Subject: Tracked orchard navigation robot

Hello,

We build field machines to order for fruit research stations, mostly one machine per customer. We now need a tracked robot that drives between the tree rows and maps the edge of the canopies. We expect to sell about 30 a year.

It must carry 95 kg of cargo, climb a 25 degree bank with it, and reach 0.9 m/s. Please plan for 48 V, because our chargers are 48 V, and for three hours at a mean draw of 490 W. Growers worry about packed soil, so keep the nominal ground pressure under 20 kPa. The belly must clear a 100 mm stone. For our trailer and the low branches it may be at most 1,200 mm long, 950 wide and 1,300 high, and weigh 200 kg without cargo.

These instruments are fixed:
- A scanning lidar, 102 mm wide, with two M5 holes 45 mm apart in each side. Its axis points forward, 850 to 1,100 mm above ground, with 10 degrees of trim each way. Some jobs need a level scan instead.
- Two satellite antennas with 5/8-11 threads, at least 500 mm apart.
- An electronic compass, at least 700 mm from the drive motors.
- A 360 x 250 mm laptop, used open on the robot.

It works in mud, dust and wet grass, and a shower may catch it on the way home. It needs an emergency stop to ISO 13850 that doesn't rely on software.

Parts and labour should stay under €12,000, without instruments and laptop. We are a sheet metal and machining shop. There is no money for moulds or dies, and two fitters assemble everything with hand tools and a small hoist.

Regards,
Workshop manager

## Design

**What the orchard asks in numbers**

1. **Load cases.** I size at the limits: 200 kg plus 95 kg is 295 kg, or 2,894 N. With a rolling resistance of 0.1, a 25 degree bank asks 2,894 x (0.4226 + 0.0906) = 1,485 N. One track side carries 1,447 N. In a turn, at a friction of 0.7, it also takes about 1.0 kN sideways.

**Soft on soil, narrow between rows**

2. **Belt.** A 100 mm belt with 500 mm on the ground would press 2,894 / (2 x 100 x 500) = 29 kPa, which is too much. I take 130 mm belts with 642 mm between idler and last road wheel: 17 kPa. The gauge is 688 mm. Turning on the spot takes (0.7 x 2,894 x 642 / 4 / 688 + 145) x 0.1 = 62 N m a side.

3. **Wheels.** Three road wheels, an idler and a top roller a side stand on rigid axles. Sprung arms would ride better, but they add pivots and cost, and the robot moves at walking pace. If one wheel carries a whole side, its 20 mm C45 axle sees 1,447 x 125 / 4 / 785 = 58 MPa. The sideways pull of a turn about doubles that.

4. **Track frame.** Two 4.76 mm plates stand 125 mm apart. The inner one is S355 because it passes the wheels' loads to the hull through six M10 bolts, two of them low at the ends for turning loads. The outer one is S235 and comes off to change the belt. A screw on each plate sets its own end of the idler axle, so it can be squared. The travel is 55 mm. The inner screw lies inside the belt loop, because on the plate's other face it would reach 13 mm under the hull, only 58 mm above ground. A notch in the plate's lower edge lets a spanner in.

**Getting the drive inside the hull**

5. **Motor and reducer.** The sprocket has 15 pockets at 42 mm pitch, so one turn moves 630 mm and the working radius is 100 mm. The bank asks 1,485 / 2 x 0.1 = 74 N m a side. A 3.2 N m motor through 30:1 at 85% gives 81 N m, and 3,000 rpm gives 1.05 m/s. The 4 N m spring brake holds 120 N m at the sprocket, against about 61 N m from the slope.

6. **Right-angle layout.** Two in-line motors with brakes and encoders take 2 x 213 = 426 mm of the 515 mm inside the hull. That leaves 89 mm for two gearboxes. Bought right-angle reducers let the motors lie lengthwise, with a 276 mm equipment plate between them.

7. **Shaft.** A sprocket overhung from the hull bearing would put 1,600 N x 87 mm = 139 N m into the shaft at peak pull. A second bearing in the outer plate cuts that to 53 N m. Both are self-aligning, since welded frames are never exact. The reducer rides on the shaft, and a 100 mm arm takes its torque.

8. **Mud.** The hull seal's lip faces outward and runs on a hardened, ground stainless sleeve. Each sprocket pocket opens into a 20 mm port, through which the belt's lugs push soil out. The sprocket is two identical polyethylene halves. Steel bushes take the screw clamping, because plastic would creep.

**A hull that opens from above**

9. **Tub.** Floor and walls are one bent 2.66 mm sheet. The track load acts 84 mm outside the wall, a moment of 122 N m, so a 9.53 mm pad with legs carries it to four cross members.

10. **Hatches and cargo.** Two hatches let battery and gearmotors lift out. Their covers are also the cargo floor: the rear one alone carries 932 N at about 38 MPa. A 6.35 mm rim limits the gasket's squeeze.

11. **Energy.** 48 V x 35 Ah = 1,680 Wh, or 3.4 hours at 490 W. The 14 kg pack lies forward to balance the drives.

**Instruments with conflicting wishes**

12. **Rack and gantry.** A welded gantry would fix every height. Slotted aluminium profile is sawn, bolted and easily reset. The lidar axis stands at 955 mm. Arc slots in its bracket give 10 degrees each way, and for a level scan the bracket moves to the lower beam. The compass sits on the taller post. The antennas stand 616 mm apart on the rack's front beam. The laptop lies on hook-and-loop tape in a tray that is screwed to the rack.

13. **Stop.** The button stands on the rack's rear corner. One contact breaks contactor coil and brakes, the other opens the drive's safe torque off input.

**How it is made for 30 a year**

The price aim and the ban on tooling rule out castings and moulded wheels, so bought parts do the specialised work.

- Hull, plates, covers and brackets: laser-cut sheet, bent where needed. Shapes stay flat or have plain bends, and tabs locate the frame ties.
- Cross members, rack and deck beam: sawn square tube, vented where welding closes the ends.
- Wheels, axles, hubs, shafts, flanges: turned, with keyways milled or broached. Wheels are anodised aluminium.
- Sprocket halves: turned, then milled.
- Bought: belts, motors, reducers, bearings, seals, battery, drive, switchgear, lamps, tray and its rain cover, profile brackets and fasteners.

**Cables**

- Main battery leads are 10 mm², motor phases 6 mm².
- Leads cross the deck in sealed glands; a split one passes the laptop's plugs.
- The lidar's converter stands on the deck in the rain, so it is a potted one. Crimps under sealing heat-shrink join its lead to the lidar's.
- The compass lead runs in the mast's slot.

**Assembly**

1. Weld and coat hull, frames and rack.
2. Fit lamps, glands and filters, then the bearing flanges from inside.
3. Build wheels onto the inner plates and bolt these to the hull.
4. Push in shafts with sprockets; lower each gearmotor through the rear hatch and slide it on.
5. Lay on the belts, fit outer plates and caps, then tension.
6. Fit electrics and battery, and close the hatches.
7. Bolt on posts, lower beam, rack, crossbar and instruments.

**Service**

- A belt change needs the outer plate off and the idler run back.
- The inner tension screws sit among the belt's mud: hose them off, sparing the IP54 filters, then turn them from under the nose.
- With the laptop tray off, the battery lifts out. With the equipment plate and the motor drive out too, so does a gearmotor, while the sprocket stays.

**Check against the brief**

- Cargo 95 kg: met by calculation, 38 of 235 MPa in the cover, load spread.
- 25 degree bank: torque met by calculation: 74 of 81 N m continuous, with up to 160 N m for short peaks; resistance and efficiency are assumed and must be measured. Grip needs a friction of 0.47, or up to 0.57 if the rolling resistance is all the soil's, to be measured on wet grass. With an estimated laden mass centre 220 mm ahead of the last road wheel and 316 mm high, it tips back at about 35 degrees. With all cargo on the rear cover, the centre moves back 95 x (644 - 425) / 250 = 83 mm, and 23 degrees tip it: a rail, not in the model yet, must keep the cargo central. The motors could rear it: on the bank, 9.81 x (220 x 0.906 - 316 x 0.4226) / 316 = 2.0 m/s² is enough. The controller therefore limits starts and stops to 0.5 m/s²; to be tested. The emergency stop drops the brakes without the controller, and their 2 x 120 / 0.1 = 2,400 N could tip it onto someone behind as it backs down the bank. Laden, it must therefore go down nose first: the idler then stands 642 - 220 = 422 mm ahead of the mass centre, and tipping takes 2,894 x 0.906 x 422 / 316 = 3,500 N. For backing off a broken-off climb, the controller limits all reversing to 0.2 m/s, since it has no slope sensor. This must be tried on the robot before release, with nobody below. A dead stop from that speed lifts the mass centre by 0.2² / 19.6 = 2 mm, and tipping takes about 6 mm, but until the brakes bite the robot rolls free at 9.81 x (0.4226 - 0.0906) = 3.3 m/s², and 0.05 s of that would use up the margin. A rear anti-tip skid must be added.
- Speed: met, 1.05 m/s forward against 0.9.
- 48 V and three hours: met on paper, 3.4 hours with a new pack; over an eighth lost to age or cold calls for a larger one; to be tested.
- Ground pressure: met, 17 to 18 of 20 kPa over the idler's travel.
- Belly clearance: met between the track units, 113 mm under the drain plugs. The inner track plates come down to 58 mm, but they and their bolt heads stand outside the hull's sides.
- Length: met, about 1,030 mm, or 1,080 with the lidar set for level scans, of 1,200.
- Width: met, 852 of 950 mm over the adjuster lugs.
- Height: met, 1,165 of 1,300 mm.
- Mass: estimated at 155 kg; to be weighed.
- Lidar height, trim and level scan: met. With the axis level, the scan plane passes only about 7 mm ahead of the antennas; trimmed one way, it sees them until they are moved back. In the level setting the bracket must use the beam's lower slot, so that the scan passes under the rack's front beam; the posts still hide part of the view; ask the buyer which sector must stay free.
- Antenna spacing: met, 616 mm. The posts stand about 2 mm from the antennas and shade part of their sky: brackets must set them clear.
- Compass: met, over 800 mm above the motors. A steel screw and T-nut in its platform lie only about 12 mm below it, so it must be calibrated in place.
- Laptop: met, used open in its tray.
- Emergency stop: the head is above 600 mm and both circuits are hard-wired; to be tested against the standard once the skid is on, as a stop may not add a hazard.
- Shower: met on paper, with the laptop shut. Hull, drive, the lidar's converter and the joint in its lead are sealed. The way home can be driven by remote control; the shut laptop then lies 73 - 39 = 34 mm below the tray's rim, and a waterproof cover with an elastic hem, supplied with the robot, closes the tray. To be tried under a hose.
- Mud and dust: not shown; seals and filters need a field run.
- Two fitters, hand tools, hoist: not shown; lifts and press fits must be worked out.
- Price: not costed; parts and hours must be priced against €12,000 before release. Stock profile, laser-cut sheet, rigid axles and bought reducers serve it.

The tensioner has no recoil spring, so a stone caught in the belt loads the frame directly; this stays open until a spring is added or the frame is sized for it. The antennas are held by magnets and tape, which suits quick removal better than hard knocks; branches call for screwed clamps. The model leaves out the tray's rain cover.

design.py (build123d, millimetres) builds the pieces and their assembly, and ends with product, the parts list, where each made piece names the folder of its shop programs. Its other words: bodies: what moves as one, the first standing still; joins: how the copies of a body hold; joints: a tree, each at 0 in the pose drawn; stops: copies that meet at the end of a range; couples: gears, screws, belts and cables; rolls: how it runs on the floor; cables: drawn only; order: each copy with the way it comes from, and how far; show: about six seconds of the product at work; along: threaded on before the wire is fixed; carries: the load of its use; yearly: how many are made in a year; spec: the ratings, loads, sizes and flows of such a product; drives: what moves each axis; tools: tool points with their payload; tolerances: datums, sizes and fits that matter, by piece. Part 1 of 4:

FILE: design.py
"""Tracked orchard navigation robot. +x is the robot's left, y runs rearward from the front of the rack, z is up."""
import math

from build123d import *


SIDES = (1, -1)  # left, right
THIN, SHEET, PLATE, HEAVY, PAD = 1.9, 2.66, 4.76, 6.35, 9.53  # stock sheet and plate
CLEAR = {3: 3.4, 4: 4.5, 5: 5.5, 6: 6.6, 8: 9, 10: 11}  # clearance holes
WASHERS = {5: (5.3, 10, 1), 10: (10.5, 20, 2)}  # ISO 7089: bore, outside, thickness
CLINCH = {4: (6.35, 8, 10.3, 6.2), 6: (8.73, 11, 13.4, 6.9)}  # closed end: shank, body, height, end of the thread
WELD_NUT, FOOT_NUT_CAP = {8: (10.5, 14, 11), 10: (12.5, 17, 8)}, 2  # hole and flats to DIN 929, height
RIVET_NUT = (9, 11.6, 7, 14)  # M6, countersunk: shank, head, depth to the thread, length as set
EDGE = 0.5  # lead-in on turned ends
BOLT_HOLE, RACK_HOLE, LUG_HOLE, STANDOFF_D = 10.5, 7.4, 10.2, 4.2

# ---- Hull
HULL_HALF, HULL_FRONT, HULL_BOTTOM, DECK_Z = 260, -72, 120, 340
HULL_REAR = 866  # square tail
NOSE_CHAMFER, NOSE_R, NOSE_SEAM, TUB_R, RELIEF = 50, 22, 10, 3, 3
WALL_X, FLOOR_Z, WALL_TOP, TAIL_Y = HULL_HALF - SHEET, HULL_BOTTOM + SHEET, DECK_Z - SHEET, HULL_REAR - SHEET
DECK_SEAM = 30
MEMBER, MEMBER_WALL, STRAP_X, SHELF_X = 30, 2, 167, 120  # each is drilled for both pairs of rivet nuts, and the spare pair vents it
MEMBER_YS = (160, 350, 500, 700)  # two under the battery, two under the equipment plate
MEMBER_TOP = 156
HATCH_HALF, HATCH_R, COVER_LAP, COAMING_W = 190, 12, 27, 14  # the hatches reach over the gearmotors, and forward to the nose's fittings
HATCHES = {"front": (258, 268, 3), "rear": (644, 372, 4)}  # middle, length, screws along a side
BRIDGE_Y = (HATCHES["front"][0] + HATCHES["front"][1] / 2 + HATCHES["rear"][0] - HATCHES["rear"][1] / 2) / 2  # midway between the hatches
GASKET_T, GASKET_W = 10, 12  # foam, squeezed to the coaming's height
COVER_Z, GASKET_SINK = DECK_Z + HEAVY, 1.3  # the gasket gives 36%; it is drawn free, this far into the cover and the rest into the deck
LAMP_X, LAMP_Z, LAMP_D, LAMP_OUT, LAMP_THREAD = 132, 228, 82, 12, 68
POD_Z, POD_W, POD_H, POD_OUT, POD_EYE_X = 291, 100, 36, 28, 32
POD_HOLE = 20  # passes the camera's USB-A plug
AERIAL_Z, AERIAL_ALONG, AERIAL_L, AERIAL_HOLE = 236, -8, 108, 6.5
GROMMET_Z, GROMMET_ALONG, GROMMET_HOLE, COAX_D = 312, 8, 14, 5
GLAND_AT, GLAND_THREAD, GLAND_H, GLAND_PITCH = (-125, 72), 16, 25, 5.2  # its insert has two holes this far apart
ENTRY_AT, ENTRY_THREAD, ENTRY_PCD, ENTRY_LEAD = (-70, 64), 32, 14, 3.8  # a split gland for the laptop's four leads, whose plugs pass its body
FILTER, FILTER_EAR, FILTER_CUT, FILTER_SCREW_X, FAN_T = (92, 72, 12), 3, 62, 38, 25
FAN_AT, OUTLET_AT = (62, 296), (95, 300)  # filtered air goes in at the right wall, past battery and motors, and out at the tail
BREATHERS, BREATHER_THREAD = ((0, 60), (0, 785)), 12  # they drain the floor
EYE_Z, EYE_H, EYE_OUT, EYE_HOLE = 200, 70, 23, 22  # towing and lifting eyes, in line with the walls

# ---- Running gear
TRACK_X, TRACK_W, TRACK_PITCH, TRACK_LINKS = 344, 130, 42, 52
CARCASS, CORD, TRACK_T = 11, 5, 20  # heights over the running face
RIB_ROOT, RIB_TIP, RIB_BLOCKS, NOTCH_W, NOTCH_DEPTH = 22, 17, 6, 5, 4
LUG_ROOT, LUG_TIP, LUG_H, LUG_W, LUG_TIP_W = 20, 10, 16, 28, 20
WHEEL_D, ROLLER_D, WHEEL_W = 140, 124, 80
AXLE_Z = TRACK_T + WHEEL_D / 2
IDLER, ROLLER, SPROCKET = (10, AXLE_Z), (345, 258), (795, 215)
ROAD_WHEELS = [(y, AXLE_Z) for y in (238, 468, 652)]
GROOVE_W, GROOVE_D, GROOVE_LEAD, WHEEL_BORE = 34, 60, 3, 41
DISH_RIM, DISH_SLOPE, DISH_DEPTH = 5, 7, 16
WHEEL_BEARING, SHAFT_BEARING = (20, 47, 14), (25, 52, 18)  # 6204-2RS C3, self-aligning 2205-2RS
RINGS = {20: (28.6, 29.2), 25: (33.6, 34.2)}  # where the two rings of a bearing part
SPACER_L, SPACER_D, SHOULDER_D, SHIELD_D, SHIELD_T, END_PLAY = 20, 26, 27, 56, 2, 0.4
BEARING_FACE = SPACER_L / 2 + WHEEL_BEARING[2]
SHIELD_AT = WHEEL_W / 2 - DISH_DEPTH - BEARING_FACE + 1
SEAT_PRESS, JOURNAL_PRESS, AXLE_PLAY, AXLE_TAP = 0.02, 0.01, 0.03, 22  # N6 in the wheels, k6 on the drive shaft
TAPPED_END = [(0, AXLE_TAP + 5 + 8.5 / 2 / math.tan(math.radians(70))), (8.5, AXLE_TAP + 5), (8.5, AXLE_TAP), (10, AXLE_TAP), (10, 0)]  # M10, as (diameter, depth)
INNER_X, FRAME_GAP = HULL_HALF + PAD, 125
GAP_IN = INNER_X + PLATE
GAP_OUT = GAP_IN + FRAME_GAP
OUTER_X = GAP_OUT + PLATE
OUTER_OUTLINE = [(-42, 58, 36), (-42, 150, 45), (160, 150, 200), (255, 208, 100), (338, 312, 36), (435, 244, 180), (680, 243, 300), (847, 281, 50), (847, 192, 50), (700, 58, 60)]
INNER_OUTLINE = [(-45, 58, 30), (-45, 185, 25), (315, 332, 80), (858, 332, 50), (858, 185, 60), (700, 58, 60)]  # behind the nose
INNER_WINDOWS = [((520, 277), 270, 70), ((235, 240), 70, 44), ((353, 94), 160, 40), ((560, 97), 110, 46)]
PORT, PORT_D = (350, 141), 58
WINDOWS, WINDOW_L, WINDOW_H, WINDOW_R = ((460, 185), (610, 185)), 90, 36, 8
END_MOUNTS = [(y, PORT[1]) for y in (105, 730)]  # low at both ends, for the side loads of idler and rear wheel in a turn
MOUNTS = ((150, 190), PORT, *WINDOWS, *END_MOUNTS)  # frame bolts, the first reached over the outer plate's edge, the next three through its openings
PAD_FOOT = MEMBER_TOP - MEMBER
PAD_OUTLINE = [(MEMBER_YS[0], 170), (MEMBER_YS[0], PAD_FOOT), (90, PAD_FOOT, 10), (90, 160, 20), (132, 205, 20), (720, 205, 20), (745, 272, 20), (852, 272, 20), (852, 158, 20),
               (770, 158, 20), (745, PAD_FOOT, 20), (MEMBER_YS[-1], PAD_FOOT), (MEMBER_YS[-1], 170)]
PAD_LEG_W = 40  # a leg to each cross member, which takes the track's moment off the wall
TIES, TIE_W, TAB_W, TAB_PROUD, TAB_PLAY = ((152, 136), (268, 188), (650, 229)), 45, 36, 1, 0.2
TAB_SLIP, TIE_SHORT = 0.6, 0.3  # the ties are welded to the inner plate only: the outer one is bolted to axles and spacer, and comes off for the track
FRAME_SPACER, FRAME_SPACER_D = (560, 145), 20

# ---- Tensioner
TENSION = (-20, 35)  # travel from the setting as drawn: 38 mm of belt to take up, and 66 of slack for fitting it
CLAMP_Y, LINK_H, LINK_END, LINK_PLAY = 88, 36, 18, 0.3  # a link and screw on each plate set the two ends of the idler's axle
LINK_IN, LINK_OUT = GAP_IN + LINK_PLAY + PLATE, GAP_OUT - LINK_PLAY - PLATE
BLOCK_L, BLOCK_FOOT, BLOCK_H, BLOCK_UP, BOSS_W = 26, 8, 20, 13, 20
BOLT_SLIDER = (10.6, 10, 4.5)  # an M10 shank as length, width and corner radius, with room at the ends
TONGUE_L, TONGUE_W, TONGUE_R, BLOCK_PLAY, SLOT_PLAY = 20, 16, 2.5, 0.3, 0.4
SCREW_DROP, SCREW_OUT, SCREW_L, SCREW_PITCH, LUG_Y, LUG_T = 22, 11, 120, 1.5, 166, 12
SPANNER_NOTCH = (20, 30, 5)  # width, height and corner radius, in the inner plate's lower edge: its screw lies inside the track, clear of the belly

# ---- Sprocket and drive
TEETH, SPROCKET_D = 15, 190
POCKET_MOUTH, POCKET_FLOOR, POCKET_DEEP, POCKET_W, POCKET_R, TOOTH_R = 36, 12, 18, 36, 5, 3
MUD_PORT_D, MUD_PORT_PCD, POCKET_RUN_ON = 20, 140, 3  # each pocket opens into a port through both faces, by which the lugs push soil out
HUB_D, HUB_FLANGE_D, HUB_FLANGE_T, HUB_PCD, HUB_SCREWS, RING_BORE = 50, 112, 16, 90, 5, 66
BUSH_D, BUSH_WALL, SPROCKET_HOLE = 14, 2.5, 14.29  # the hole is a 9/16 inch drill's
SEAT_D, COLLAR_D, COLLAR_T, KEY, KEY_DEPTH, KEY_L = 30, 38, 3, (8, 7), 4, 70  # DIN 6885 A 8 x 7
RATIO, MOTOR_NM, MOTOR_RPM, EFFICIENCY = 30, 3.2, 3000, 0.85
REDUCER_HALF, REDUCER_W, REDUCER_UP, REDUCER_OFFSET, REDUCER_NECK = 60, 85, 84, 50, 82  # size 050
REDUCER_SPIGOT, REDUCER_PCD, HOLLOW_D, HOLLOW_L = 70, 85, 35, 93
FLANGE_D, FLANGE_T, SPIGOT_D, SPIGOT_L, SPIGOT_PLAY, RECESS = 108, 14, 62, 21, 0.3, 4
CLIP_T, CLIP_GROOVE, BEARING_DEEP = 2, (55, 2.15), 5  # DIN 472 52 x 2
SHAFT_SPACER, KEY_IN = (32, 13), 8
ARM_L, ARM_T, ARM_TURN, ARM_BUSH, ARM_SLEEVE = 100, 4, 22.5, (30, 24), 16  # the reducer rides on the shaft, and a rubber-bushed arm takes its torque
SEAL, SEAL_SHOULDER, RING_FLOAT = (32, 47, 7), 44, 0.1  # DIN 3760
SLEEVE_COLLAR, SLEEVE_RELIEF = 6, 3  # the relief is round, for the quench
O_RING, O_RING_STEP = (98, 2), 1.5
CAP_D, CAP_T, CAP_PCD, CAP_FLOAT = 82, 5, 72, 1
END_WASHER = (36, 5)
MOTOR_W, MOTOR_L, BRAKE_L, ENCODER_L, MOTOR_PILOT, MOTOR_PCD, MOTOR_SHAFT, MOTOR_KEY = 80, 145, 40, 28, 70, 90, (19, 35), (6, 6, 25)
ROTOR_D = 44
BEARING_X = WALL_X - FLANGE_T + BEARING_DEEP
HOLLOW_X = BEARING_X - SHAFT_SPACER[1] - HOLLOW_L
REDUCER_X = HOLLOW_X + HOLLOW_L / 2
ARM_X = REDUCER_X + REDUCER_W / 2
ARM_PIVOT = (SPROCKET[0] - ARM_L * math.cos(math.radians(ARM_TURN)), SPROCKET[1] - ARM_L * math.sin(math.radians(ARM_TURN)))
SLEEVE_X = BEARING_X + SHAFT_BEARING[2]
HUB_X, HUB_END = TRACK_X - WHEEL_W / 2 - HUB_FLANGE_T, TRACK_X + WHEEL_W / 2
SHAFT_X, JOURNAL_X = HOLLOW_X + 1.5, HUB_END + COLLAR_T + 1
SHAFT_L = JOURNAL_X + SHAFT_BEARING[2] - SHAFT_X
KEY_X = (HUB_X + HUB_END) / 2
MOTOR_Y, MOTOR_Z = SPROCKET[0] - REDUCER_NECK, SPROCKET[1] + REDUCER_OFFSET

# ---- Battery and electrics
BATTERY, BATTERY_Y, TRAY_LIP, STRAP_W, FOOT_END, THIN_R = (300, 230, 165), sum(MEMBER_YS[:2]) / 2, 16, 30, STRAP_X + 14, 2  # forward, against the drives' weight
GRIP, GRIP_X, GRIP_BAR, BATTERY_SOCKETS = (70, 120, 45), 100, (20, 14), {"charge": -35, "plus": -5, "minus": 25}
FOAM_T, FOAM_SQUEEZE = 6, 2
BATTERY_Z, STRAP_H = MEMBER_TOP + THIN, BATTERY[2] + FOAM_T - FOAM_SQUEEZE
DRIVE, DRIVE_AT, DRIVE_HOLES, DRIVE_BASE, STUD_L = (190, 130, 50), (0, 199), (80, 116), 4, 15  # on the tail, which takes its heat
TERMINAL_UP, TERMINALS = 38, {"right motor": -75, "right encoder": -57, "stop": -44, "board": -32, "branch": -8, "minus": 6, "plus": 28, "left encoder": 57, "left motor": 75}
MOUNT_D, MOUNT_H, MOUNT_STUD = 20, 25, 18
SHELF, SHELF_Y = (276, 290), 612
SHELF_Z = MEMBER_TOP + MOUNT_H
SHELF_TOP = SHELF_Z + PLATE
BOARD, BOARD_T, BOARD_AT, BOARD_HOLES, STANDOFF_L = (110, 80), 1.6, (-72, 556), (100, 70), 12
BOARD_R, BOARD_Z = 3, SHELF_Z + STANDOFF_L
BOARD_PLUGS = {"supply": (-38, 31), "stop": (-23, 31), "contactor": (-8, 31), "left brake": (7, 31), "right brake": (22, 31), "lamps": (37, 31),
               "drive": (-22, -32), "radio": (-2, -32), "feedback": (8.5, -32), "laptop": (20, -32), "receiver": (37, -32)}
UNITS = {"receiver": ((62, 556), (100, 75, 32)), "converter": ((-85, 645), (74, 74, 32)), "charger": ((17, 645), (74, 74, 32)), "fuses": ((102, 645), (40, 60, 28)),
         "precharge": ((-25, 722), (50, 40, 30)), "radio": ((-70, 490), (45, 28, 16))}  # place, case
SOCKETS = {"receiver": {"supply": (-38, -8), "laptop": (-38, -25), -1: (-20, -25), 1: (20, -25), "aerial": (38, -25)}, "radio": {"board": (10, 0), "aerial": (-10, 0)},
           "converter": {"in": (25, 28), "out": (-25, 28)}, "charger": {"in": (25, -28), "out": (-25, -28)}, "precharge": {"board": (-16, -10), "in": (0, -10), "coil": (-8, 10), "out": (8, 10)},
           "fuses": {"plus": (10, 21), "minus": (-10, 21), "precharge": (-10, 7), "converter": (-10, -7), "charger": (-10, -21), "deck plus": (10, -7), "deck minus": (10, -21)}}  # from the middle of each unit's top; -1 and 1: the antennas
TAB, TAB_T, SOCKET_D, SOCKET_H = 12, 2, 9, 5
CHARGE_AT, ISOLATOR_AT, STOP_GLAND_AT = (-90, 312), (0, 301), (-205, 318)  # on the tail
CONTACTOR_AT, FUSE_AT = (55, 722), (35, 490)  # on the equipment plate
CHARGE_D, KNOB_D, CHARGE_SCREW_X = 24, 40, 19
SWITCH_SCREWS = {ISOLATOR_AT: 28, CONTACTOR_AT: 34, FUSE_AT: 20}  # half the distance between each pair
STOP_AT, STOP_BOX, STOP_SCREW_X, STOP_NECK, STOP_MARGIN, STOP_LEAD = (-245, 785), (68, 68, 55), 24, 20, 6, 3.8  # on the rack's rear corner, its head over 600 high (ISO 13850)

# ---- Rack
TUBE, TUBE_WALL, TUBE_R, RACK_L, RACK_TOP, BEAM_L, TOP_TUBE_X = 25, 2, 2, 850, 572, 670, 175
RACK_X, POST_L = HULL_HALF - TUBE / 2, RACK_TOP - DECK_Z - 2 * TUBE
RACK_SCREW_YS, ACCESS_D, VENT_D, PLUG_T = (105, 265, 585, 745), 11, 4, 2
DRAINS = [(end * (RACK_L / 2 - 3 * TUBE), TUBE / 2, TUBE_WALL + VENT_D / 2 + 0.5 - TUBE / 2) for end in SIDES]  # in the side tube's inner wall

STOP_Z = RACK_TOP - TUBE + PLATE
POST_TIE_ZS = (390, 490)  # hold the stop button's leads

# ---- Gantry: slot 8 profiles
SLOT = 8.2
CHANNELS = {40: (4, 10.2, 8, 5.7, 12.5), 30: (2.2, 8.25, 4.8, 4, 9)}  # lip, half width, depth to the taper, half floor, depth
CORE_D = 6.8
POST_W, BAR_W, PLATFORM_H = 40, 30, 20
MAST_X, MAST_TOP, UPRIGHT_TOP = 210, 1116, 926
MAST_Y = TUBE + POST_W / 2
LOWER_BEAM_L, LOWER_BEAM_TOP, CROSSBAR_L, CROSSBAR_TOP, PLATFORM_L, PLATFORM_Y = 460, 505, 530, 869, 150, 38
BRACKET_L, BRACKET_W, BRACKET_T, GUSSET_T, BRACKET_SLOT = 38, 30, 4, 3, (15, 23)
T_NUT = (15, 16, 4)

# ---- Sensors
LIDAR_Y, LIDAR_Z, LIDAR_W, LIDAR_DROP, LIDAR_CLAMP, LIDAR_TILT = -30, 955, 102, 55, 45, 10
LIDAR_FACE, LIDAR_HEAD, LIDAR_BACK, HOOD_D, LIDAR_PLUG = 20, 81, -78, 92, (22, -38, 40)  # along the spin axis from the pivot
CRADLE_FRONT, CRADLE_REAR, CRADLE_ARM, CRADLE_TOP, CRADLE_FLARE, CRADLE_R, CRADLE_SCREW_X = -50, 45, 36, 987, (935, 18), 5, 25
COMPASS, COMPASS_Y, COMPASS_TIES = (36, 60, 19), 15, (-7, 15)
ANTENNA_X, ANTENNA_D, ANTENNA_CONE, BUMPER_H, DOME_H, SOCKET_R, SOCKET_TURN = 308, 154, 26, 7, 27, 42, 35
BASE_D, BASE_H, STEM_D, STEM_L, STEM_THREAD, STEM_PITCH, STEM_THREAD_L = 100, 12, 18, 78, 15.875, 2.309, 21  # 5/8-11 UNC, the survey antenna's thread
STEM_RELIEF = (12.5, 5)
BASE_RIM, BASE_TOP_D, BASE_TAPE_W, BASE_TAPE_IN = 7, 84, 24, 12
ANTENNA_Z = RACK_TOP + BASE_H + STEM_L
SUPPLY, SUPPLY_AT = (80, 88, 30), (78, 0)
TRAY, TRAY_Y, TRAY_WALL, TRAY_RIM, TRAY_TAPER = (510, 370, 73), 333, 2.5, 9, 5
LAPTOP, LAPTOP_Y, LID_T, LID_OPEN, LID_MOST = (360, 250, 22), 220, 7, 107, 125
STRIP, STRIP_END, LAPTOP_TAPE = (30, 330), 10, (20, 200, 3)  # two strips screw the tray down, and hook-and-loop tape holds the laptop on them
STRIP_Z, TRAY_PITCH = RACK_TOP + TRAY_WALL, STRIP[1] - 2 * STRIP_END
LAPTOP_Z = STRIP_Z + THIN + LAPTOP_TAPE[2]
HINGE_R = 5
HINGE = (0, LAPTOP_Y + HINGE_R, LAPTOP_Z + LAPTOP[2] + HINGE_R)
WIRE_D = 1.5
CLIP_L, CLIP_GRIP, CLIPS = 80, 52, ((-121, 562, 47), (15, 554, 27))  # the red and the black one bite on the front beam: x and z of the jaws' tips, and the lean
JOINER, JOINER_AT = (30, 14, 9), (36, -56)
TIE_BAND, TIE_T, TAPE_W, TAPE_T, MAST_TIE_Z, MAST_TAPE_Z, BEAM_TAPE_XS = 3.6, 1, 16, 0.6, 983, 627, (-50, 75)

UP, DOWN, REAR, FRONT, LEFT, RIGHT = (0, 0, 1), (0, 0, -1), (0, 1, 0), (0, -1, 0), (1, 0, 0), (-1, 0, 0)
ON_FLOOR = (Align.CENTER, Align.CENTER, Align.MIN)
HANGING = (Align.CENTER, Align.CENTER, Align.MAX)


# ---------------------------------------------------------------- sketches that several pieces use

def outline(corners, plane=Plane.XY):
    """A polygon through (x, y) or (x, y, corner radius)."""
    with BuildSketch(plane) as sketch:
        with BuildLine():
            Polyline(*[c[:2] for c in corners], close=True)
        make_face()
        for x, y, radius in (c for c in corners if len(c) > 2):
            fillet(sketch.vertices().sort_by_distance((x, y, 0))[0], radius)
    return sketch.sketch


def half_section(*rows):
    """What is revolved about z: corners as (diameter, z) or (diameter, z, chamfer)."""
    points, corners = [Vector(row[0] / 2, row[1]) for row in rows], []
    for k, (row, here) in enumerate(zip(rows, points)):
        beside = (points[k - 1], points[(k + 1) % len(rows)])
        corners += [here + (p - here).normalized() * row[2] for p in beside] if len(row) > 2 else [here]
    return outline([(c.X, c.Y) for c in corners], Plane.XZ)


def strip(path, thickness, radius, plane=Plane.XY):
    """The edge of a bent sheet: one face follows the path, and the metal lies to its left."""
    points = [Vector(*p) for p in path]
    ways = [(b - a).normalized() for a, b in zip(points, points[1:])]
    near, far = [], []
    for point, before, after in zip(points, [ways[0], *ways], [*ways, ways[-1]]):
        left, turn = Vector(-(before + after).Y, (before + after).X), before.cross(after).Z
        other = point + left * (thickness / (1 + before.dot(after)))
        radii = [(), ()] if abs(turn) < 1e-6 else [(radius + thickness,), (radius,)][::1 if turn > 0 else -1]
        near.append((point.X, point.Y, *radii[0]))
        far.append((other.X, other.Y, *radii[1]))
    return outline(near + far[::-1], plane)


def band(corners, thickness, plane=Plane.XY):
    """A tie or tape round a polygon."""
    with BuildSketch(plane) as sketch:
        inner = Polygon(*corners, align=None)
        offset(amount=thickness)
        add(inner, mode=Mode.SUBTRACT)
    return sketch.sketch


def square(half_x, half_y, radius=None):
    return [(sx * half_x, sy * half_y, radius)[:3 if radius else 2] for sx, sy in ((1, 1), (-1, 1), (-1, -1), (1, -1))]


def circle_of(diameter, count=4, start=45, centre=(0, 0)):
    angles = [math.radians(start + 360 * k / count) for k in range(count)]
    return [(centre[0] + diameter / 2 * math.cos(a), centre[1] + diameter / 2 * math.sin(a)) for a in angles]


def at(origin, z_dir=UP, x_dir=None):
    return Location(Plane(origin, x_dir=x_dir or (REAR if abs(Vector(z_dir).X) > 0.99 else LEFT), z_dir=z_dir))


def across(side, x, spot, way=1):
    """On an axis across the robot at (y, z) = spot, with z pointing outward (way = -1: inward)."""
    return at((side * x, *spot), (side * way, 0, 0))


def plate_at(side, x, thickness):
    """For a plate drawn in (y, z) whose inner face lies at x."""
    return at((x if side > 0 else -x - thickness, 0, 0), LEFT)


def on_chamfer(side, along, z, depth=0):
    """On a chamfer of the nose, z pointing out of it and y up."""
    middle = Vector(side * (HULL_HALF - NOSE_CHAMFER / 2), HULL_FRONT + NOSE_CHAMFER / 2, z)
    out, run = Vector(side, -1, 0).normalized(), Vector(side, 1, 0).normalized()
    return Location(Plane(middle + run * along - out * depth, x_dir=run * side, z_dir=out))


# ---------------------------------------------------------------- standard parts

def cap_screw(d, length):
    head, key = {4: (7, 3), 5: (8.5, 4), 6: (10, 5), 8: (13, 6)}[d]
    with BuildPart() as part:
        revolve(half_section((0, -length), (d, -length, min(0.6, 0.12 * d)), (d, 0), (head, 0), (head, d, d / 10), (0, d)), Axis.Z)
        with BuildSketch(Plane.XY.offset(d)):
            RegularPolygon(key / 2, 6, major_radius=False)
        extrude(amount=-0.55 * d, mode=Mode.SUBTRACT)
    return part.part


def button_screw(d, length):
    head, key, height = {3: (5.7, 2, 1.65), 4: (7.6, 2.5, 2.2), 5: (9.5, 3, 2.75), 8: (14, 5, 4.4)}[d]
    with BuildPart() as part:
        with BuildSketch(Plane.XZ):
            with BuildLine():
                Polyline((0.22 * head, height), (0, height), (0, -length), (0.38 * d, -length), (d / 2, 0.12 * d - length), (d / 2, 0), (head / 2, 0), (head / 2, 0.15 * height))
                RadiusArc((head / 2, 0.15 * height), (0.22 * head, height), -0.55 * head)
            make_face()
        revolve(axis=Axis.Z)
        with BuildSketch(Plane.XY.offset(height)):
            RegularPolygon(key / 2, 6, major_radius=False)
        extrude(amount=-0.6 * height, mode=Mode.SUBTRACT)
    return part.part


def hex_bolt(length, d=10, flats=16, height=6.4):
    with BuildPart() as part:
        with BuildSketch():
            RegularPolygon(flats / 2, 6, major_radius=False)
        extrude(amount=height)
        revolve(half_section((0, 0), (flats, 0), (flats + 2.6, 1), (flats + 2.6, height - 1), (flats, height), (0, height)), Axis.Z, mode=Mode.INTERSECT)
        revolve(half_section((0, -length), (d, -length, 0.6), (d, 0), (0, 0)), Axis.Z)
    return part.part


def ring(bore, outside, height):
    with BuildPart() as part:
        with BuildSketch():
            Circle(outside / 2)
            Circle(bore / 2, mode=Mode.SUBTRACT)
        extrude(amount=height)
    return part.part


def nut(d, flats, height, collar=0):
    with BuildPart() as part:
        with BuildSketch():
            RegularPolygon(flats / 2, 6, major_radius=False)
        extrude(amount=height)
        if collar:
            revolve(half_section((0, height), (flats - 1, height), (flats - 3.2, height + collar), (0, height + collar)), Axis.Z)
        Hole(d / 2)
    return part.part


def clinch_nut(d):
    shank, body, height, depth = CLINCH[d]
    with BuildPart() as part:
        revolve(half_section((d, -0.9), (shank, -0.9), (shank, 0), (body, 0), (body, height, 1), (0, height), (0, depth + 1), (d, depth)), Axis.Z)
    return part.part


def weld_nut(d, cap=0):
    hole, flats, height = WELD_NUT[d]
    with BuildPart() as part:
        add(nut(d, flats, height))
        revolve(half_section((d, -0.9), (hole - 0.3, -0.9), (hole - 0.3, 0), (d, 0)), Axis.Z)
        if cap:
            with Locations((0, 0, height)):
                Cylinder(flats / 2 - 1, cap, align=ON_FLOOR)
    return part.part


def make_rivet_nut():
    shank, head, plain, length = RIVET_NUT
    with BuildPart() as part:  # without the bead that setting raises under the wall
        revolve(half_section((6.6, 0), (head, 0), (shank, (shank - head) / 2), (shank, -length, EDGE), (6, -length), (6, -plain), (6.6, -plain)), Axis.Z)
    return part.part


def make_drive_stud():
    with BuildPart() as part:
        revolve(half_section((0, 0), (5, 0), (5, STUD_L, 0.6), (0, STUD_L)), Axis.Z)
    return part.part


def make_o_ring():
    with BuildPart() as part:
        Torus(sum(O_RING) / 2, O_RING[1] / 2)
    return part.part


def gland(size, leads, lead_d):
    """Its insert has a hole for each lead."""
    with BuildPart() as part:
        with BuildSketch():
            RegularPolygon(size / 2 + 2, 6, major_radius=False)
        extrude(amount=4)
        revolve(half_section((0, -9), (size, -9, EDGE), (size, 6), (size + 5, 6), (size + 5, GLAND_H, 3), (0, GLAND_H)), Axis.Z)
        with Locations(*leads):
            Hole(lead_d / 2)
    return part.part


GLAND_LEADS, ENTRY_LEADS = circle_of(GLAND_PITCH, 2, 0), circle_of(ENTRY_PCD)


def make_gland(): return gland(GLAND_THREAD, GLAND_LEADS, 2.5)
def make_stop_gland(): return gland(GLAND_THREAD, GLAND_LEADS, STOP_LEAD)
def make_cable_entry(): return gland(ENTRY_THREAD, ENTRY_LEADS, ENTRY_LEAD)


def make_breather():
    with BuildPart() as part:
        revolve(half_section((0, -8), (BREATHER_THREAD, -8, EDGE), (BREATHER_THREAD, 0), (17, 0), (17, 7, 1.5), (0, 7)), Axis.Z)
    return part.part


def inner_ring(bearing):
    bore, _, width = bearing
    with BuildPart() as part:
        revolve(half_section((bore, 0, 0.6), (RINGS[bore][0], 0), (RINGS[bore][0], width), (bore, width, 0.6)), Axis.Z)
    return part.part


def outer_ring(bearing):
    bore, outside, width = bearing
    with BuildPart() as part:
        revolve(half_section((RINGS[bore][1], 0.3), (outside - 6, 0.3), (outside - 6, 0), (outside, 0, 0.6), (outside, width, 0.6), (outside - 6, width), (outside - 6, width - 0.3), (RINGS[bore][1], width - 0.3)), Axis.Z)
    return part.part


def parallel_key(width, height, length):
    """DIN 6885 A, lying along z, its underside on x = 0."""
    with BuildPart() as part:
        with BuildSketch(Plane.YZ):
            SlotOverall(length, width, rotation=90)
        extrude(amount=height)
    return part.part


def make_rack_nut(): return clinch_nut(6)
def make_clinch_nut(): return clinch_nut(4)
def make_foot_nut(): return weld_nut(8, FOOT_NUT_CAP)
def make_link_nut(): return weld_nut(10)
def make_drive_nut(): return nut(5, 8, 4.7, 1.5)
def make_gland_nut(): return nut(GLAND_THREAD, 22, 5)
def make_entry_nut(): return nut(ENTRY_THREAD, 41, 5)
def make_breather_nut(): return nut(BREATHER_THREAD, 17, 4)
def make_mount_bolt(): return hex_bolt(20)
def make_frame_bolt(): return hex_bolt(25)
def make_block_bolt(): return hex_bolt(30)
def make_arm_bolt(): return hex_bolt(40)
def make_adjusting_screw(): return hex_bolt(SCREW_L)
def make_adjusting_nut(): return nut(10, 16, 8.4, 3)
def make_frame_washer(): return ring(*WASHERS[10])
def make_lidar_washer(): return ring(*WASHERS[5])
def make_sprocket_screw(): return cap_screw(8, 100)
def make_flange_screw(): return cap_screw(8, 25)
def make_arm_screw(): return button_screw(8, 16)
def make_slot_screw(): return cap_screw(8, 12)
def make_foot_screw(): return cap_screw(8, 16)
def make_motor_screw(): return cap_screw(6, 20)
def make_strap_screw(): return cap_screw(6, 18)
def make_plate_screw(): return cap_screw(6, 12)
def make_rack_screw(): return cap_screw(6, 10)
def make_lidar_screw(): return cap_screw(5, 12)
def make_switch_screw(): return button_screw(5, 12)
def make_tail_screw(): return button_screw(5, 10)
def make_pod_screw(): return button_screw(4, 10)
def make_unit_screw(): return button_screw(4, 8)
def make_board_screw(): return button_screw(3, 6)
def make_standoff(): return ring(3, STANDOFF_D, STANDOFF_L)
def make_wheel_inner_ring(): return inner_ring(WHEEL_BEARING)
def make_wheel_outer_ring(): return outer_ring(WHEEL_BEARING)
def make_shaft_inner_ring(): return inner_ring(SHAFT_BEARING)
def make_shaft_outer_ring(): return outer_ring(SHAFT_BEARING)
def make_shaft_key(): return parallel_key(*KEY, KEY_L)
def make_motor_key(): return parallel_key(*MOTOR_KEY)
def make_aerial_nut(): return nut(6.35, 9, 2.5)
def make_lamp_nut(): return nut(LAMP_THREAD, 78, 7)


def make_lip_seal():
    bore, outside, width = SEAL
    with BuildPart() as part:
        revolve(half_section((outside, 0), (outside, width), (bore + 2, width), (bore, width - 1.5), (bore + 1, width - 3), (bore, 1.5), (bore + 4, 1), (bore + 4, width - 2), (outside - 4, width - 2), (outside - 4, 0)), Axis.Z)
    return part.part


def make_bearing_clip():
    with BuildPart() as part:
        add(ring(SHAFT_BEARING[1] - 5.5, CLIP_GROOVE[0], CLIP_T))
        with Locations((SHAFT_BEARING[1] / 2 - 3, 0, 0)):
            Box(12, 14, CLIP_T, align=ON_FLOOR, mode=Mode.SUBTRACT)
    return part.part


def make_grommet():
    with BuildPart() as part:
        revolve(half_section((COAX_D, -SHEET - 1.5), (GROMMET_HOLE + 2, -SHEET - 1.5), (GROMMET_HOLE + 3, -SHEET), (GROMMET_HOLE, -SHEET), (GROMMET_HOLE, 0), (GROMMET_HOLE + 6, 0), (GROMMET_HOLE + 6, 3, 1.5), (COAX_D, 3)), Axis.Z)
    return part.part


def make_t_nut():
    """Slot 8, M8: it bears on the lips at z = 0 and slides along x."""
    width, length, height = T_NUT
    with BuildPart() as part:
        extrude(outline([(-width / 2, 0), (width / 2, 0), (width / 2, -height / 2), (width / 2 - 2, -height), (2 - width / 2, -height), (-width / 2, -height / 2)], Plane.YZ), length / 2, both=True)
        Hole(4)
    return part.part


def make_corner_bracket():
    with BuildPart() as part:
        extrude(outline([(0, 0), (BRACKET_L, 0), (BRACKET_L, 6), (6, BRACKET_L), (0, BRACKET_L)], Plane.XZ), BRACKET_W / 2, both=True)
        with Locations((BRACKET_T, 0, BRACKET_T)):
            Box(BRACKET_L, BRACKET_W - 2 * GUSSET_T, BRACKET_L, align=(Align.MIN, Align.CENTER, Align.MIN), mode=Mode.SUBTRACT)
        with BuildSketch(Plane.XY, Plane((0, 0, 0), x_dir=UP, z_dir=LEFT)):
            SlotCenterPoint((sum(BRACKET_SLOT) / 2, 0), (BRACKET_SLOT[1], 0), 8.4)
        extrude(amount=BRACKET_T, mode=Mode.SUBTRACT)
    return part.part


def make_tube_plug():
    with BuildPart() as part:
        with BuildSketch():
            RectangleRounded(TUBE, TUBE, TUBE_R)
        extrude(amount=PLUG_T)
        Box(TUBE - 2 * TUBE_WALL, TUBE - 2 * TUBE_WALL, 12, align=HANGING)
        Box(TUBE - 4 * TUBE_WALL, TUBE - 4 * TUBE_WALL, 12, align=HANGING, mode=Mode.SUBTRACT)
    return part.part


def make_rubber_mount():
    """Stud below, tapped hole above, both M6."""
    with BuildPart() as part:
        revolve(half_section((0, -MOUNT_STUD), (6, -MOUNT_STUD, 0.6), (6, 0), (MOUNT_D, 0), (MOUNT_D, 2), (MOUNT_D - 3, MOUNT_H / 2), (MOUNT_D, MOUNT_H - 2), (MOUNT_D, MOUNT_H), (6, MOUNT_H), (6, MOUNT_H - 11), (0, MOUNT_H - 11)), Axis.Z)
    return part.part


# ---------------------------------------------------------------- hull

def nose_path(inset=0):
    """The nose seen from above, from the right seam to the left."""
    x, y, cut = HULL_HALF - inset, HULL_FRONT + inset, NOSE_CHAMFER - inset * (2 - math.sqrt(2))
    return [(-x, NOSE_SEAM), (-x, y + cut), (cut - x, y), (x - cut, y), (x, y + cut), (x, NOSE_SEAM)]


def cover_screws(hatch):
    _, length, count = HATCHES[hatch]
    half_x, half_y = HATCH_HALF + COVER_LAP - COAMING_W / 2, length / 2 + COVER_LAP - COAMING_W / 2
    return [(s * half_x, (length / 2 - HATCH_R) * (2 * k / (count - 1) - 1)) for s in SIDES for k in range(count)] + square(HATCH_HALF / 3, half_y)


def tab_holes(place, case):
    return [(place[0] + s * (case[0] + TAB) / 2, place[1]) for s in SIDES]


FLANGE_SCREWS = circle_of(REDUCER_PCD, centre=SPROCKET)
PAD_TAPS = (*MOUNTS, ARM_PIVOT)
CAP_SCREWS = circle_of(CAP_PCD, centre=SPROCKET)
HUB_HOLES = circle_of(HUB_PCD, HUB_SCREWS, 180)
SPROCKET_SCREWS = [(SPROCKET[0] + y, SPROCKET[1] + z) for y, z in HUB_HOLES]
DRIVE_STUDS = [(DRIVE_AT[0] + x, DRIVE_AT[1] + z) for x, z in square(DRIVE_HOLES[0] / 2, DRIVE_HOLES[1] / 2)]
COVER_SCREWS = [(x, HATCHES[hatch][0] + y) for hatch in HATCHES for x, y in cover_screws(hatch)]
RACK_SCREWS = [(side * RACK_X, y) for side in SIDES for y in RACK_SCREW_YS]
FOOT_SCREWS = [(side * (MAST_X - POST_W / 2 - BRACKET_SLOT[1]), MAST_Y) for side in SIDES]
SUPPLY_SCREWS = tab_holes(SUPPLY_AT, SUPPLY)
STRAP_SCREWS = [(side * STRAP_X, y) for y in MEMBER_YS[:2] for side in SIDES]
SHELF_SCREWS = [(side * SHELF_X, y) for y in MEMBER_YS[2:] for side in SIDES]
MEMBER_HOLES = [(side * x, 0, MEMBER / 2) for x in (STRAP_X, SHELF_X) for side in SIDES]
TRAY_SCREWS = [(side * TOP_TUBE_X, TRAY_Y + end * TRAY_PITCH / 2) for side in SIDES for end in SIDES]
UNIT_SCREWS = [spot for name in UNITS if name != "radio" for spot in tab_holes(*UNITS[name])]
RADIO_SCREWS = tab_holes(*UNITS["radio"])
BOARD_SCREWS = [(BOARD_AT[0] + x, BOARD_AT[1] + y) for x, y in square(BOARD_HOLES[0] / 2, BOARD_HOLES[1] / 2)]
SWITCH_PAIRS = {spot: [(spot[0] + s * half, spot[1]) for s in SIDES] for spot, half in SWITCH_SCREWS.items()}
FAN_SCREWS, OUTLET_SCREWS = [[(spot[0] + s * FILTER_SCREW_X, spot[1]) for s in SIDES] for spot in (FAN_AT, OUTLET_AT)]
STOP_SCREWS = [(STOP_AT[0] + s * STOP_SCREW_X, STOP_AT[1]) for s in SIDES]
CHARGE_SCREWS = [(CHARGE_AT[0] + s * CHARGE_SCREW_X, CHARGE_AT[1]) for s in SIDES]


def make_hull_tub():
    """Floor and both sides in one sheet; the floor runs on into the nose. Its seams are welded tight, bend reliefs and all."""
    path, neck = nose_path(SHEET), WALL_X - TUB_R - RELIEF
    with BuildPart() as part:
        section = strip([(-HULL_HALF, WALL_TOP), (-HULL_HALF, HULL_BOTTOM), (HULL_HALF, HULL_BOTTOM), (HULL_HALF, WALL_TOP)], SHEET, TUB_R, Plane.XZ.offset(-NOSE_SEAM))
        extrude(section, TAIL_Y - NOSE_SEAM, REAR)
        root = NOSE_SEAM - RELIEF
        tongue = [(-neck, NOSE_SEAM), (-neck, root), (-WALL_X, root), *[(*p, NOSE_R) for p in path[1:-1]], (WALL_X, root), (neck, root), (neck, NOSE_SEAM)]
        extrude(outline(tongue, Plane.XY.offset(HULL_BOTTOM)), SHEET, UP)
        with BuildSketch(Plane.YZ):
            with Locations(SPROCKET):
                Circle((SPIGOT_D + SPIGOT_PLAY) / 2)
            with Locations(*FLANGE_SCREWS):
                Circle(CLEAR[8] / 2)
            with Locations(*MOUNTS):
                Circle(6)
            with Locations(ARM_PIVOT):
                Circle(CLEAR[10] / 2)
        extrude(amount=HULL_HALF, both=True, mode=Mode.SUBTRACT)
        with BuildSketch(Plane.YZ):
            with Locations(FAN_AT):
                RectangleRounded(FILTER_CUT, FILTER_CUT, 2)
            with Locations(*FAN_SCREWS):
                Circle(CLINCH[4][0] / 2)
        extrude(amount=-HULL_HALF, mode=Mode.SUBTRACT)
        with Locations(*[(x, y, FLOOR_Z) for x, y in BREATHERS]):
            Hole(BREATHER_THREAD / 2 + 0.25, SHEET)
    return part.part


def make_nose_panel():
    with BuildPart() as part:
        extrude(strip(nose_path(), SHEET, NOSE_R, Plane.XY.offset(HULL_BOTTOM)), WALL_TOP - HULL_BOTTOM, UP)
        with BuildSketch(Plane.XZ.offset(-HULL_FRONT)):
            with Locations(*[(side * LAMP_X, LAMP_Z) for side in SIDES]):
                Circle(LAMP_THREAD / 2 + 0.5)
            with Locations((0, POD_Z)):
                Circle(POD_HOLE / 2)
            with Locations(*[(side * POD_EYE_X, POD_Z) for side in SIDES]):
                Circle(CLEAR[4] / 2)
        extrude(amount=-SHEET, mode=Mode.SUBTRACT)
        for side in SIDES:
            with Locations(on_chamfer(side, AERIAL_ALONG, AERIAL_Z)):
                Hole(AERIAL_HOLE / 2, SHEET + 1)
            with Locations(on_chamfer(side, GROMMET_ALONG, GROMMET_Z)):
                Hole(GROMMET_HOLE / 2, SHEET + 1)
    return part.part


def make_tail_plate():
    with BuildPart() as part:
        extrude(outline([(-HULL_HALF, WALL_TOP), (-HULL_HALF, HULL_BOTTOM, TUB_R + SHEET), (HULL_HALF, HULL_BOTTOM, TUB_R + SHEET), (HULL_HALF, WALL_TOP)]), SHEET, UP)
        for spots, d in (([CHARGE_AT], CHARGE_D + 0.5), ([ISOLATOR_AT], KNOB_D + 2), ([STOP_GLAND_AT], GLAND_THREAD + 0.5), (CHARGE_SCREWS + OUTLET_SCREWS, CLINCH[4][0]), (SWITCH_PAIRS[ISOLATOR_AT], CLEAR[5]),
                         (DRIVE_STUDS, 5)):  # the studs' clinched heads lie flush and close theirs
            with Locations(*spots):
                Hole(d / 2)
        with BuildSketch():
            with Locations(OUTLET_AT):
                RectangleRounded(FILTER_CUT, FILTER_CUT, 2)
        extrude(amount=SHEET, mode=Mode.SUBTRACT)
    return part.part


def make_tow_eye():
    """Its foot lies on x = 0."""
    with BuildPart() as part:
        extrude(outline([(0, -EYE_H / 2), (2 * EYE_OUT, -EYE_HOLE, EYE_HOLE), (2 * EYE_OUT, EYE_HOLE, EYE_HOLE), (0, EYE_H / 2)]), PAD, UP)
        with Locations((EYE_OUT, 0)):
            Hole(EYE_HOLE / 2)
    return part.part


def make_nose_deck():
    with BuildPart() as part:
        extrude(outline([(-HULL_HALF, DECK_SEAM), *[(*p, NOSE_R + SHEET) for p in nose_path()[1:-1]], (HULL_HALF, DECK_SEAM)]), SHEET, UP)
        with Locations(*SUPPLY_SCREWS):
            Hole(CLINCH[4][0] / 2)
    return part.part


def make_deck():
    with BuildPart() as part:
        with BuildSketch():
            with Locations((0, DECK_SEAM)):
                Rectangle(2 * HULL_HALF, HULL_REAR - DECK_SEAM, align=(Align.CENTER, Align.MIN))
            for middle, length, _ in HATCHES.values():
                with Locations((0, middle)):
                    RectangleRounded(2 * HATCH_HALF, length, HATCH_R, mode=Mode.SUBTRACT)
        extrude(amount=SHEET)
        for spots, d in ((RACK_SCREWS, CLINCH[6][0]), (FOOT_SCREWS, WELD_NUT[8][0]), ([GLAND_AT], GLAND_THREAD + 0.5), ([ENTRY_AT], ENTRY_THREAD + 0.5)):
            with Locations(*spots):
                Hole(d / 2)
    return part.part


def hatch_sheet(hatch, thickness, outer, inner=None, hole=None):
    """Its edges lie this far outside the hatch's."""
    with BuildPart() as part:
        with BuildSketch():
            for lap, mode in ((outer, Mode.ADD), (inner, Mode.SUBTRACT)):
                if lap is not None:
                    RectangleRounded(2 * (HATCH_HALF + lap), HATCHES[hatch][1] + 2 * lap, HATCH_R + lap, mode=mode)
            if hole:
                with Locations(*cover_screws(hatch)):
                    Circle(hole / 2, mode=Mode.SUBTRACT)
        extrude(amount=thickness)
    return part.part


# The coaming stiffens the deck's edge, takes the cover's screws outside the gasket, and limits its squeeze
def make_front_coaming(): return hatch_sheet("front", HEAVY, COVER_LAP, COVER_LAP - COAMING_W, 4)
def make_rear_coaming(): return hatch_sheet("rear", HEAVY, COVER_LAP, COVER_LAP - COAMING_W, 4)
def make_front_cover(): return hatch_sheet("front", SHEET, COVER_LAP, hole=CLEAR[4] + 0.5)
def make_rear_cover(): return hatch_sheet("rear", SHEET, COVER_LAP, hole=CLEAR[4] + 0.5)
def make_front_gasket(): return hatch_sheet("front", GASKET_T, GASKET_W, 0)
def make_rear_gasket(): return hatch_sheet("rear", GASKET_T, GASKET_W, 0)


def make_mounting_pad():
    with BuildPart() as part:
        extrude(outline(PAD_OUTLINE), PAD, UP)
        with BuildSketch():
            with Locations(*[(y, MEMBER_TOP) for y in MEMBER_YS]):
                RectangleRounded(PAD_LEG_W, 2 * MEMBER, 5)
        extrude(amount=PAD)
        for spots, d in (([SPROCKET], SPIGOT_D + SPIGOT_PLAY), (FLANGE_SCREWS, CLEAR[8]), (PAD_TAPS, 10)):
            with Locations(*spots):
                Hole(d / 2)
    return part.part


def box_tube(size, wall, length, radius):
    """Square tube along x, centred."""
    with BuildPart() as part:
        with BuildSketch(Plane.YZ):
            RectangleRounded(size, size, radius)
            Rectangle(size - 2 * wall, size - 2 * wall, mode=Mode.SUBTRACT)
        extrude(amount=length / 2, both=True)
    return part.part


def make_cross_member():
    with BuildPart() as part:
        add(box_tube(MEMBER, MEMBER_WALL, 2 * WALL_X, MEMBER_WALL))
        with Locations(*MEMBER_HOLES):
            CounterSinkHole(RIVET_NUT[0] / 2, RIVET_NUT[1] / 2, MEMBER_WALL + 1, 90)
    return part.part


# ---------------------------------------------------------------- track frames

def frame_plate(corners, tab_play):
    """What both plates of a track frame have: bolt holes, mortises for the ties, and slots for the idler's bolt and for the tongue behind it."""
    with BuildPart() as part:
        extrude(outline(corners), PLATE, UP)
        with BuildSketch():
            with Locations(ROLLER, FRAME_SPACER, *ROAD_WHEELS):
                Circle(BOLT_HOLE / 2)
            for y, (length, width, radius) in ((IDLER[0], BOLT_SLIDER), (CLAMP_Y, (TONGUE_L, TONGUE_W, TONGUE_R))):
                with Locations((y + sum(TENSION) / 2, AXLE_Z)):
                    RectangleRounded(TENSION[1] - TENSION[0] + length, width + SLOT_PLAY, radius)
            with Locations(*TIES):
                Rectangle(TAB_W + tab_play, HEAVY + tab_play)
            with Locations(SPROCKET):
                Circle((SPIGOT_D + SPIGOT_PLAY) / 2)
        extrude(amount=PLATE, mode=Mode.SUBTRACT)
    return part.part


def make_outer_plate():
    with BuildPart() as part:
        add(frame_plate(OUTER_OUTLINE, TAB_SLIP))
        with BuildSketch():
            with Locations(PORT):
                Circle(PORT_D / 2)
            with Locations(*WINDOWS):
                RectangleRounded(WINDOW_L, WINDOW_H, WINDOW_R)
            with Locations(*CAP_SCREWS):
                Circle(4 / 2)
        extrude(amount=PLATE, mode=Mode.SUBTRACT)
    return part.part


def make_inner_plate():
    with BuildPart() as part:
        add(frame_plate(INNER_OUTLINE, TAB_PLAY))
        with BuildSketch():
            with Locations(*MOUNTS):
                Circle(CLEAR[10] / 2)
            with Locations(*FLANGE_SCREWS):
                Circle(7)  # room for the heads of the flange screws
            with Locations((LUG_Y + LUG_T + SPANNER_NOTCH[0] / 2, INNER_OUTLINE[0][1])):
                RectangleRounded(SPANNER_NOTCH[0], 2 * SPANNER_NOTCH[1], SPANNER_NOTCH[2])
            for middle, length, height in INNER_WINDOWS:
                with Locations(middle):
                    SlotOverall(length, height)
        extrude(amount=PLATE, mode=Mode.SUBTRACT)
    return part.part

def make_frame_tie():
    with BuildPart() as part:
        with BuildSketch() as blank:
            with Locations((-TIE_SHORT / 2, 0)):
                Rectangle(FRAME_GAP - TIE_SHORT, TIE_W)
            with Locations((TAB_PROUD / 2, 0)):
                Rectangle(FRAME_GAP + 2 * PLATE + TAB_PROUD, TAB_W)
            chamfer(blank.vertices().group_by(Axis.X)[-1], 2 * TAB_PROUD)
        extrude(amount=HEAVY / 2, both=True)
    return part.part


def make_frame_spacer():
    with BuildPart() as part:
        revolve(half_section(*TAPPED_END, (FRAME_SPACER_D, 0, EDGE), (FRAME_SPACER_D, FRAME_GAP, EDGE), *[(d, FRAME_GAP - z) for d, z in TAPPED_END[::-1]]), Axis.Z)
    return part.part


def wheel(diameter):
    """Two rims that straddle the track's lugs and lead them in, dished on both faces."""
    half, seat, dish = WHEEL_W / 2, WHEEL_BEARING[1] - SEAT_PRESS, diameter - 2 * DISH_RIM
    side = [(GROOVE_D, GROOVE_W / 2), (diameter, GROOVE_W / 2, GROOVE_LEAD), (diameter, half, 1), (dish, half), (dish - 2 * DISH_SLOPE, half - DISH_DEPTH),
            (seat, half - DISH_DEPTH, EDGE), (seat, SPACER_L / 2), (WHEEL_BORE, SPACER_L / 2)]
    with BuildPart() as part:
        revolve(half_section(*side, *[(d, -z, *rest) for d, z, *rest in side[::-1]]), Axis.Z)
    return part.part


def make_road_wheel(): return wheel(WHEEL_D)
def make_top_roller(): return wheel(ROLLER_D)


def axle(inner, outer):
    """Stands between the faces at these x; z = 0 is its inner end."""
    length, shoulder, d = outer - inner, TRACK_X - BEARING_FACE - inner, WHEEL_BEARING[0] - AXLE_PLAY
    with BuildPart() as part:
        revolve(half_section(*TAPPED_END, (SHOULDER_D, 0, EDGE), (SHOULDER_D, shoulder), (d, shoulder), (d, length, 1), *[(w, length - z) for w, z in TAPPED_END[::-1]]), Axis.Z)
    return part.part


def make_wheel_axle(): return axle(GAP_IN, GAP_OUT)
def make_idler_axle(): return axle(LINK_IN, LINK_OUT)


def mud_shield(outer):
    """Fills the axle from the outer bearing to the face at this x, and covers the bearing."""
    length, bore, disc = outer - TRACK_X - BEARING_FACE - END_PLAY, WHEEL_BEARING[0] + 0.1, SHIELD_AT
    with BuildPart() as part:
        revolve(half_section((bore, 0, EDGE), (SHOULDER_D, 0), (SHOULDER_D, disc), (SHIELD_D, disc), (SHIELD_D, disc + SHIELD_T, EDGE), (SHOULDER_D, disc + SHIELD_T), (SHOULDER_D, length, EDGE), (bore, length, EDGE)), Axis.Z)
    return part.part


def make_wheel_shield(): return mud_shield(GAP_OUT)
def make_idler_shield(): return mud_shield(LINK_OUT)


def make_bearing_spacer():
    with BuildPart() as part:
        revolve(half_section((WHEEL_BEARING[0] + 0.4, 0, EDGE), (SPACER_D, 0, EDGE), (SPACER_D, SPACER_L, EDGE), (WHEEL_BEARING[0] + 0.4, SPACER_L, EDGE)), Axis.Z)
    return part.part


def make_tensioner_link():
    """From one end of the idler's axle, at the origin, back to the adjuster block, or on the inner plate to the tongue."""
    reach = CLAMP_Y - IDLER[0]
    with BuildPart() as part:
        with BuildSketch():
            with Locations((reach / 2, 0)):
                SlotOverall(reach + 2 * LINK_END, LINK_H)
            Circle(BOLT_HOLE / 2, mode=Mode.SUBTRACT)
            with Locations((reach, 0)):
                Circle(WELD_NUT[10][0] / 2, mode=Mode.SUBTRACT)
        extrude(amount=PLATE)
    return part.part


def make_adjuster_block():
    """z = 0 is the frame plate's face; the tongue reaches through its slot to the link, and the adjusting screw runs along x."""
    low = -SCREW_DROP - BOSS_W / 2
    with BuildPart() as part:
        extrude(outline([(low, BLOCK_PLAY), (BLOCK_UP, BLOCK_PLAY), (BLOCK_UP, BLOCK_FOOT), (low + BOSS_W, BLOCK_FOOT), (low + BOSS_W, BLOCK_H), (low, BLOCK_H)], Plane.YZ), BLOCK_L / 2, both=True)
        with BuildSketch(Plane.XY.offset(BLOCK_PLAY)):
            RectangleRounded(TONGUE_L, TONGUE_W, TONGUE_R)
        extrude(amount=-BLOCK_PLAY - PLATE - LINK_PLAY)
        Hole(BOLT_HOLE / 2)
        with Locations(at((0, -SCREW_DROP, SCREW_OUT), LEFT)):
            Hole(10 / 2)
    return part.part


def make_tensioner_tongue():
    """Slides in the inner plate's slot, clamped between washer and link; a little thicker than the plate, so that they run free of it."""
    with BuildPart() as part:
        with BuildSketch():
            RectangleRounded(TONGUE_L, TONGUE_W, TONGUE_R)
            Circle(BOLT_HOLE / 2, mode=Mode.SUBTRACT)
        extrude(amount=BLOCK_PLAY + PLATE + LINK_PLAY)
    return part.part


def make_adjuster_boss():
    """Welded to the inner link, over its face and under its edge; z = 0 is the frame plate's face, and the adjusting screw runs along x."""
    low, edge, face = -SCREW_DROP - BOSS_W / 2, -LINK_H / 2, LINK_PLAY + PLATE
    with BuildPart() as part:
        extrude(outline([(low, LINK_PLAY), (edge, LINK_PLAY), (edge, face), (low + BOSS_W, face), (low + BOSS_W, BLOCK_H), (low, BLOCK_H)], Plane.YZ), BLOCK_L / 2, both=True)
        with Locations(at((0, -SCREW_DROP, SCREW_OUT), LEFT)):
            Hole(10 / 2)
    return part.part


def make_adjuster_lug():
    with BuildPart() as part:
        Box(BOSS_W, BLOCK_H + 2, LUG_T, align=(Align.CENTER, Align.MIN, Align.MIN))
        with Locations((0, SCREW_OUT)):
            Hole(LUG_HOLE / 2)
    return part.part


def track_run(height):
    """The loop at this height over the running face, from the sprocket on: (centre, radius, first and last angle) at each wheel."""
    wheels = [(SPROCKET, SPROCKET_D / 2), (ROLLER, ROLLER_D / 2), (IDLER, WHEEL_D / 2), (ROAD_WHEELS[-1], WHEEL_D / 2)]
    leave = [math.atan2(b[1] - a[1], b[0] - a[0]) - math.acos((ra - rb) / math.dist(a, b)) for (a, ra), (b, rb) in zip(wheels, wheels[1:] + wheels[:1])]
    return [(Vector(*centre), radius + height, leave[k - 1], leave[k - 1] + (leave[k] - leave[k - 1]) % math.tau) for k, (centre, radius) in enumerate(wheels)]


def polar(radius, angle):
    return Vector(radius * math.cos(angle), radius * math.sin(angle))


def track_loop(height):
    run = track_run(height)
    with BuildSketch() as sketch:
        with BuildLine():
            for (centre, radius, first, last), (following, its_radius, _, _) in zip(run, run[1:] + run[:1]):
                ThreePointArc(*[centre + polar(radius, a) for a in (first, (first + last) / 2, last)])
                Line(centre + polar(radius, last), following + polar(its_radius, last))
        make_face()
    return sketch.sketch


def track_stations():
    """A place on the running face at each pitch, y pointing out of the loop; the first lies straight behind the sprocket."""
    run, spans = track_run(CORD), []
    for (centre, radius, first, last), (following, its_radius, _, _) in zip(run, run[1:] + run[:1]):
        straight = (following + polar(its_radius, last) - centre - polar(radius, last)).length
        spans += [(radius * (last - first), centre, radius, first, True), (straight, centre, radius, last, False)]
    total, places = sum(span[0] for span in spans), []
    for k in range(TRACK_LINKS):
        s = (k * total / TRACK_LINKS + run[0][1] * (-run[0][2] % math.tau)) % total
        for length, centre, radius, angle, curved in spans:
            if s <= length:
                break
            s -= length
        angle += s / radius * curved
        spot = centre + polar(radius - CORD, angle) + polar(s * (not curved), angle + math.pi / 2)
        places.append(Location(spot, math.degrees(angle) - 90))
    return places


def track_lug():
    """Points to -y; its sides taper, so that the wheels and the sprocket lead it to the middle."""
    with BuildPart() as part:
        for y, size in ((1, (LUG_ROOT, LUG_W)), (-LUG_H, (LUG_TIP, LUG_TIP_W))):
            with BuildSketch(Plane.XZ.offset(-y)):
                Rectangle(*size)
        loft(ruled=True)
    return part.part


def make_track():
    with BuildPart() as part:
        with BuildSketch():
            add(track_loop(CARCASS))
            with Locations(*track_stations()):
                Polygon((-RIB_ROOT / 2, CARCASS - 2), (RIB_ROOT / 2, CARCASS - 2), (RIB_TIP / 2, TRACK_T), (-RIB_TIP / 2, TRACK_T), align=None)
            add(track_loop(0), mode=Mode.SUBTRACT)
        extrude(amount=TRACK_W / 2, both=True)
        with BuildSketch(*[Plane.XY.offset(TRACK_W * (k / RIB_BLOCKS - 0.5)) for k in range(1, RIB_BLOCKS)]):
            add(track_loop(TRACK_T + 5))
            add(track_loop(TRACK_T - NOTCH_DEPTH), mode=Mode.SUBTRACT)
        extrude(amount=NOTCH_W / 2, both=True, mode=Mode.SUBTRACT)
        with Locations(*track_stations()):
            add(track_lug())
    return part.part


# ---------------------------------------------------------------- drive

def sprocket_teeth():
    """The section between the lugs, with a pocket on +x. Its flanks run on past the rim, and into the mud port."""
    floor, flare = SPROCKET_D / 2 - POCKET_DEEP, (POCKET_MOUTH - POCKET_FLOOR) / 2 / POCKET_DEEP
    outer, inner = [(floor + rise, POCKET_FLOOR / 2 + flare * rise) for rise in (POCKET_DEEP + 1, -POCKET_RUN_ON)]
    with BuildSketch() as sketch:
        Circle(SPROCKET_D / 2)
        with PolarLocations(0, TEETH):
            add(outline([outer, (*inner, POCKET_R), (inner[0], -inner[1], POCKET_R), (outer[0], -outer[1])]), mode=Mode.SUBTRACT)
        fillet([corner for corner in sketch.vertices() if Vector(corner).length > SPROCKET_D / 2 - 0.01], TOOTH_R)
    return sketch.sketch
